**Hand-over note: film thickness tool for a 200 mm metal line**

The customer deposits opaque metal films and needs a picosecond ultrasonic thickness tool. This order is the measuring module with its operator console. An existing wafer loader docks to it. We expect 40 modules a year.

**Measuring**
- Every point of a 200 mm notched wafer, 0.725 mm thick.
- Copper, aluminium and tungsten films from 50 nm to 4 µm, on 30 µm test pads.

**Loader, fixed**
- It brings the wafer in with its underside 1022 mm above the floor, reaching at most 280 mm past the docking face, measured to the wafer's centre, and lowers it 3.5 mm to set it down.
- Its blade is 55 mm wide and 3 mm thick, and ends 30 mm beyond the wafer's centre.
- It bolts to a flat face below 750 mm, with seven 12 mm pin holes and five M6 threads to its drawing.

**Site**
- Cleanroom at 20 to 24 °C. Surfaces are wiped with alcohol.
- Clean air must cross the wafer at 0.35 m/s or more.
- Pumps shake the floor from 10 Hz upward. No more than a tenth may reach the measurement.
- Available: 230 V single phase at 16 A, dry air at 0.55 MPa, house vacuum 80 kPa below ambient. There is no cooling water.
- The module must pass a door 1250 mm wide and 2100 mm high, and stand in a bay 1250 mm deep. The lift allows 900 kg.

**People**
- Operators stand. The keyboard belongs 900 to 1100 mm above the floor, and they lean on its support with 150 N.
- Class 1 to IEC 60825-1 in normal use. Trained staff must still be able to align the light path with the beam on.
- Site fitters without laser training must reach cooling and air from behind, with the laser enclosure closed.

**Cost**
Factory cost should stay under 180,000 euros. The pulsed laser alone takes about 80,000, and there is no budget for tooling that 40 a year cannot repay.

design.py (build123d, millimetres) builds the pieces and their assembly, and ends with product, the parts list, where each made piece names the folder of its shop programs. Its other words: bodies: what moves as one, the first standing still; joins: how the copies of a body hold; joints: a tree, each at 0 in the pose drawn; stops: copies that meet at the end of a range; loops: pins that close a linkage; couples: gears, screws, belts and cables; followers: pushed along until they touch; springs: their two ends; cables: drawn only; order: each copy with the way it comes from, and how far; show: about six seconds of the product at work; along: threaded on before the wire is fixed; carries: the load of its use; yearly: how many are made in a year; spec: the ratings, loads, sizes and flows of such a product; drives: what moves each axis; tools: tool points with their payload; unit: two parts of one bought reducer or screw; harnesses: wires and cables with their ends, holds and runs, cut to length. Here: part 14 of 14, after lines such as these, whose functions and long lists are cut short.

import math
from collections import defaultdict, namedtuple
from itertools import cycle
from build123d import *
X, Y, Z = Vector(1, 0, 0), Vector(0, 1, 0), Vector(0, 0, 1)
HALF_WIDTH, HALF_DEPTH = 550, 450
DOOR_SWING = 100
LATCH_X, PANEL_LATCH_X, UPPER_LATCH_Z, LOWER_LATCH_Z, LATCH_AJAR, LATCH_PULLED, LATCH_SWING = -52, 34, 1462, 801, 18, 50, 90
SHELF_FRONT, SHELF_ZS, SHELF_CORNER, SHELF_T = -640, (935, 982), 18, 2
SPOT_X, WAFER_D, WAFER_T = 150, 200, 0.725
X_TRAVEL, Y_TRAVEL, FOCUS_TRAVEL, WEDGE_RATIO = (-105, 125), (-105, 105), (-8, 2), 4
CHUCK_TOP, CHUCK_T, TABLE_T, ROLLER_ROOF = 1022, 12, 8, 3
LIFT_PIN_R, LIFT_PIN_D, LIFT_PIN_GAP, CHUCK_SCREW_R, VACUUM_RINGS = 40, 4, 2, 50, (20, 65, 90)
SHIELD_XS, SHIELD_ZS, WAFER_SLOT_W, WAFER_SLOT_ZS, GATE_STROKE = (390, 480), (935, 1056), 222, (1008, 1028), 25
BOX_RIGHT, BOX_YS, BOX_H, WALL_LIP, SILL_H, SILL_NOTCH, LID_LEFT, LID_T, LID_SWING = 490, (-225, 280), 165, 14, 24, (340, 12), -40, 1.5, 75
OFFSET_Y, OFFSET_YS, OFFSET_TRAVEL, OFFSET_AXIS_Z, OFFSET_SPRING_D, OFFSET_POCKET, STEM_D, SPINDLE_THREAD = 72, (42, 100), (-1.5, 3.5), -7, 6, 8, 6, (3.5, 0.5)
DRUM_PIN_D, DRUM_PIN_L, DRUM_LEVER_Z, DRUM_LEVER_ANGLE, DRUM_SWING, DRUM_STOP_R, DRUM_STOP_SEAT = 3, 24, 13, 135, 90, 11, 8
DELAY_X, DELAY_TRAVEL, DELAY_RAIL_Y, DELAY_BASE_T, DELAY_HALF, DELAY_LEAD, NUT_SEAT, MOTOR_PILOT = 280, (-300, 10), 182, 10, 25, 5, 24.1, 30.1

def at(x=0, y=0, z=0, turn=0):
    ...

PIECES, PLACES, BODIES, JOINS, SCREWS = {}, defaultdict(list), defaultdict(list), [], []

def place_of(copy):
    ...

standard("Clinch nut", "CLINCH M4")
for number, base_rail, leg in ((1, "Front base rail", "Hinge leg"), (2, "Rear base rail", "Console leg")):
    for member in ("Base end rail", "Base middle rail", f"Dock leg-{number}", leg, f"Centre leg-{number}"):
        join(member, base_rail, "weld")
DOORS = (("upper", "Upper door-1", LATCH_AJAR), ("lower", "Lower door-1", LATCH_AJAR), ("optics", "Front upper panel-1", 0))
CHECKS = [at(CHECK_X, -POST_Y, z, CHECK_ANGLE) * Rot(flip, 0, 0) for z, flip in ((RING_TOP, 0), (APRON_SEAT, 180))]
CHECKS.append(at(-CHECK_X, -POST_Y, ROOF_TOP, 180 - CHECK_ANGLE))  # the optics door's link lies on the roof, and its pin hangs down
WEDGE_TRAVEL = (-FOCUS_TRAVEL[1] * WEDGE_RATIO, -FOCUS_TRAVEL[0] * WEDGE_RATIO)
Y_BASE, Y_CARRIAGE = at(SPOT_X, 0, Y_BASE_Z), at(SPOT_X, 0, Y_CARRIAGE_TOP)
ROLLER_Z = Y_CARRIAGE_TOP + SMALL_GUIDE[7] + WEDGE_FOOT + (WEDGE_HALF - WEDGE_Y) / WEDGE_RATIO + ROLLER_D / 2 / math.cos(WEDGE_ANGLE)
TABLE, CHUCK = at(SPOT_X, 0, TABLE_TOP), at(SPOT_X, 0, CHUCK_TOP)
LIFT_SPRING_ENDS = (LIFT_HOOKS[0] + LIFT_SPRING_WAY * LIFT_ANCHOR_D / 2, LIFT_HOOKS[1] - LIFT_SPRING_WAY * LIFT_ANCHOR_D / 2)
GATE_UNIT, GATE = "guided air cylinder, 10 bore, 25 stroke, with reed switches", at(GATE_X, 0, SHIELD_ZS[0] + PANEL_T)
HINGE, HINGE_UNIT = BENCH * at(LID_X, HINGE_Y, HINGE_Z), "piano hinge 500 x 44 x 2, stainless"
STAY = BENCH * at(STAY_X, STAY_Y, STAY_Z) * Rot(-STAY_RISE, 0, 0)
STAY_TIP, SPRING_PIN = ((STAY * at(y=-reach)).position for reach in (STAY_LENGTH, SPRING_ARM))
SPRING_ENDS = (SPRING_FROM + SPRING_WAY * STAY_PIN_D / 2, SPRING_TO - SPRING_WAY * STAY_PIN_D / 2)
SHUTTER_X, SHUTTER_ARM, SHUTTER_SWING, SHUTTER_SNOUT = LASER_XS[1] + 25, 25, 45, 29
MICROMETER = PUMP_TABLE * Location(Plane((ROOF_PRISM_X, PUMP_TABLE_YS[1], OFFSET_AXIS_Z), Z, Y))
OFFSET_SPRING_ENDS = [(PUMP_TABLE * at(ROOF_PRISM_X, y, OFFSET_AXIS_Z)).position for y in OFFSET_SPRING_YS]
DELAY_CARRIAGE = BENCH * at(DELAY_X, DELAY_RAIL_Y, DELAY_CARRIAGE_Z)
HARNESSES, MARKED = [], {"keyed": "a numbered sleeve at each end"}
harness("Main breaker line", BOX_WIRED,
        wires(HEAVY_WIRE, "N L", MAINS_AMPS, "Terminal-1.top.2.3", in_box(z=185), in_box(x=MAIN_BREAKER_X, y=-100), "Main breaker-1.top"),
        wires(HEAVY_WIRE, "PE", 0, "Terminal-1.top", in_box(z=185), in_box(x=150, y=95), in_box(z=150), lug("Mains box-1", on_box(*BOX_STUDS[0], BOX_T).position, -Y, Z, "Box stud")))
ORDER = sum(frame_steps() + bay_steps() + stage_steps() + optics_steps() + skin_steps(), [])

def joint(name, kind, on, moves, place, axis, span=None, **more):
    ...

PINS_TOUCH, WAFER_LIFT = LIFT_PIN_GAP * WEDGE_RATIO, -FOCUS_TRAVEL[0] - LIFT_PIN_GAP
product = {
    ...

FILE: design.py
    "pieces": PIECES,
    "bodies": dict(BODIES),
    "joins": JOINS,
    "joints": [
        joint("x axis", "slide", "frame", "x carriage", place_of("X carriage-1"), X, X_TRAVEL),
        joint("y axis", "slide", "x carriage", "y carriage", Y_CARRIAGE, Y, Y_TRAVEL),
        joint("wedge", "slide", "y carriage", "wedge", place_of("Focus rod-1"), Y, WEDGE_TRAVEL),
        joint("focus", "slide", "y carriage", "chuck", TABLE, Z, FOCUS_TRAVEL),
        joint("wafer", "slide", "chuck", "wafer", CHUCK, Z, (0, WAFER_LIFT), loose=True),  # it lies free, and stays on the pins as the chuck sinks
        joint("roller", "hinge", "chuck", "roller", at(SPOT_X, 0, ROLLER_Z), X),
        joint("delay", "slide", "frame", "delay carriage", DELAY_CARRIAGE, X, DELAY_TRAVEL),
        joint("delay screw", "hinge", "frame", "delay screw", place_of("Ball screw-1"), X),
        joint("gate", "slide", "frame", "gate", GATE, Z, (-GATE_STROKE, 0)),
        joint("shutter", "hinge", "frame", "shutter", place_of("Shutter blade-1"), X, (0, SHUTTER_SWING)),
        joint("micrometer", "screw", "frame", "micrometer", MICROMETER, Y, [360 * end / SPINDLE_THREAD[1] for end in OFFSET_TRAVEL], pitch=SPINDLE_THREAD[1]),
        joint("pump offset", "slide", "frame", "offset carriage", place_of("Offset block-1"), Y, OFFSET_TRAVEL),
        joint("arm shutter", "hinge", "frame", "drum", place_of("Shutter drum-1"), Z, (0, DRUM_SWING), holds_by=["Drum washer-1", "Pump table-1"]),
        joint("upper door", "hinge", "frame", "upper door", place_of("Pivot pin-3"), -Z, (0, DOOR_SWING)),
        joint("lower door", "hinge", "frame", "lower door", place_of("Pivot pin-1"), -Z, (0, DOOR_SWING)),
        joint("optics door", "hinge", "frame", "optics door", place_of("Pivot pin-5"), Z, (0, DOOR_SWING), after={"optics latch": LATCH_PULLED}),
        joint("upper check", "hinge", "frame", "upper check", CHECKS[0], -Z),
        joint("lower check", "hinge", "frame", "lower check", CHECKS[1], -Z),
        joint("optics check", "hinge", "frame", "optics check", CHECKS[2], Z),
        *[joint(f"{door} latch", "hinge", f"{door} door", f"{door} latch", place_of(f"Latch lever-{k}"), -X, (-ajar, LATCH_SWING - ajar), holds_by=[f"Latch lever-{k}", f"Latch housing-{k}"])
          for k, (door, _, ajar) in enumerate(DOORS, 1)],
        joint("stop button", "slide", "upper door", "stop button", place_of("Stop button-1"), Y, (0, 4), holds_by=["Stop button-1", "Stop switch-1"]),
        joint("lid", "hinge", "frame", "lid", HINGE, -X, (0, LID_SWING), holds_by=["Friction washer-1", "Stay arm-1"]),  # through its stay
        joint("stay", "hinge", "frame", "stay", STAY, -X, holds_by=["Friction washer-1", "Stay arm-1"]),
    ],
    "stops": [
        {"joint": axis, "at": end, "between": [carriage, f"Buffer-{first + k}"]}
        for axis, travel, carriage, first in (("x axis", X_TRAVEL, "X carriage-1", 1), ("y axis", Y_TRAVEL, "Y carriage-1", 3), ("delay", DELAY_TRAVEL, "Delay carriage-1", 5))
        for k, end in enumerate(travel)
    ] + [
        {"joint": f"{door} door", "at": end, "between": [leaf, f"Check pin-{k}"]} for k, (door, leaf, _) in enumerate(DOORS, 1) for end in (0, DOOR_SWING)
    ] + [
        {"joint": "wedge", "at": end, "between": ["Wedge-1", f"Wedge stop-{k}"]} for k, end in enumerate(WEDGE_TRAVEL, 1)
    ] + [
        {"joint": "pump offset", "at": end, "between": ["Offset carriage-1", "Offset rail-1"]} for end in OFFSET_TRAVEL
    ] + [
        {"joint": "arm shutter", "at": end, "between": ["Small dowel-2", f"Small dowel-{k}"]} for k, end in ((3, 0), (4, DRUM_SWING))
    ] + [{"joint": "lid", "at": 0, "between": ["Optics lid-1", "Right wall-1"]}, {"joint": "lid", "at": LID_SWING, "between": ["Stay track-1", "Stay pin-1"]}],
    "loops": [{"between": ["lid", "stay"], "type": "slot", "at": list(STAY_TIP), "axis": list(X), "along": list(Y)}] + [
        {"between": [f"{door} door", f"{door} check"], "type": "slot", "at": list(place_of(f"Check pin-{k}").position), "axis": list(Z), "along": list(X)} for k, (door, _, _) in enumerate(DOORS, 1)
    ],
    "couples": [{"follows": "delay screw", "drive": "delay", "ratio": -360 / DELAY_LEAD, "between": ["Ball screw-1", "Ball nut-1"], "unit": True}],
    "followers": [{"joint": "focus", "between": ["Roller outer ring-1", "Wedge-1"], "toward": -1},
                  {"joint": "pump offset", "between": ["Offset carriage-1", "Micrometer spindle-1"], "toward": 1}],
    "springs": [{"copy": "Stay spring-1", "from": ["frame", list(SPRING_ENDS[0])], "to": ["stay", list(SPRING_ENDS[1])]},
                {"copy": "Lift spring-1", "from": ["y carriage", list(LIFT_SPRING_ENDS[0])], "to": ["chuck", list(LIFT_SPRING_ENDS[1])]},
                {"copy": "Offset spring-1", "from": ["frame", list(OFFSET_SPRING_ENDS[0])], "to": ["offset carriage", list(OFFSET_SPRING_ENDS[1])]}],
    "drives": [
        {"joint": "x axis", "by": ["X magnet track-1", "X motor coil-1"], "rated": 60, "peak": 200, "speed": 300, "brake": False},
        {"joint": "y axis", "by": ["Y magnet track-1", "Y motor coil-1"], "rated": 25, "peak": 100, "speed": 300, "brake": False},
        {"joint": "wedge", "by": ["Focus motor-1", "Focus rod-1"], "rated": 60, "peak": 90, "speed": 20, "brake": False},
        {"joint": "delay", "by": ["Delay motor-1", "Delay motor shaft-1"], "rated": 180, "peak": 500, "speed": 250, "brake": False},
        {"joint": "gate", "by": ["Gate cylinder-1", "Gate piston-1"], "rated": 11, "peak": 11.8, "speed": 50, "brake": False},  # as it lifts at 0.15 MPa; on its rod side it pulls with 7.5 N
        {"joint": "shutter", "by": ["Shutter solenoid-1", "Shutter blade-1"], "rated": 0.02, "peak": 0.04, "speed": 900, "brake": False},
    ],
    "tools": [{"on": "Chuck-1", "at": [SPOT_X, 0, CHUCK_TOP], "payload_kg": 0.06}],
    "carries": [{"on": ["Shelf plate-2"], "newtons": 150}],
    # Supplies and their loads
    # 230 V 16 A: inlet, main breaker, filter, contactor; then one breaker each for the laser supply with exhaust fans and wafer filter (1190 W), the chiller (350 W),
    #   the motor supply (320 W), and computer, lock-in amplifier, modulator driver and fan filter (510 W); cords 3 x 1, feed 3 x 2.5. Each outlet has its own lead to the earth bar.
    # 24 V 2.5 A: control supply, fused ahead of the contactor; interlock board, contactor coil, valve manifold, shutter, vision lamp.
    #   The leak switches of sump and drip tray and the stop, off and reset buttons hold the contactor.
    #   Lower door, loader, service key, upper door, optics door, laser cover and lid each break two channels, one on plus and one on 0 V;
    #   both hold the shutter and the gate valve, each one torque-off input of the drives, and the computer compares them. The laser's remote interlock is closed only while
    #   the chiller is sound, and the guards are shut or the shutter reports itself shut. The computer allows no transfer without air pressure.
    #   The service key, turned, lights its lamp and feeds the shutter alone past upper door, optics door, cover and lid; stop button, lower door and loader still cut it.
    #   The gate's raising coil also needs the contacts of the wafer sensor and of the loader's withdrawn arm; unfed, the valve vents the cylinder.
    # 48 V 6.7 A: motor supply; a servo drive each for the X coil, the Y coil and the delay motor, the stepper drive for the focus motor;
    #   screened cables to the stage board, then two ribbon loops to the carriage board, which also carry the read heads' 5 V and signals.
    # 15 V from the lock-in amplifier: detector board, amplifier card, position sensor. 12 V and 5 V from the computer: monitor, camera, keyboard, mouse.
    "cables": [],
    "harnesses": HARNESSES,
    "order": ORDER,
    "show": [
        {"move": {"optics latch": LATCH_PULLED}, "seconds": 0.2},
        {"move": {"optics door": 95, "upper door": 95, "lower door": 95, "lid": 70}, "seconds": 0.9},
        {"move": {"x axis": X_TRAVEL[1], "wedge": PINS_TOUCH, "gate": -GATE_STROKE}, "seconds": 0.7},
        {"move": {"wedge": WEDGE_TRAVEL[1], "wafer": WAFER_LIFT}, "seconds": 0.4},
        {"move": {"wedge": PINS_TOUCH, "wafer": 0, "gate": 0}, "seconds": 0.4},
        {"move": {"wedge": 0, "x axis": -65, "y axis": 65, "shutter": SHUTTER_SWING, "delay": DELAY_TRAVEL[0]}, "seconds": 0.8},
        {"move": {"delay": DELAY_TRAVEL[1]}, "seconds": 1},
        {"move": {"x axis": 40, "y axis": -85, "delay": 0}, "seconds": 0.9},
        {"move": {"x axis": 0, "y axis": 0, "shutter": 0, "optics door": 0, "upper door": 0, "lower door": 0, "lid": 0}, "seconds": 0.8},
        {"move": {"optics latch": 0}, "seconds": 0.2},
    ],
    # The mass is an estimate, without loader or coolant.
    "spec": {"size": [2 * HALF_WIDTH, HALF_DEPTH - SHELF_FRONT, 1850], "grams": 750000, "wafer": WAFER_D, "volts": 230, "watts": 2370, "bar": 5.5, "range_c": [20, 24],
             "mates": [["Chuck-1", "wafer chuck 200", [SPOT_X, 0, CHUCK_TOP], list(Z)]],
             "flows": [{"of": "vacuum", "bar": 0.8, "in": [SPOT_X - VACUUM_RINGS[-1], 0, CHUCK_TOP - 1], "out": list((place_of("Chuck fitting-1") * at(0, 11, 6)).position), "bore": 1.2}]},
}
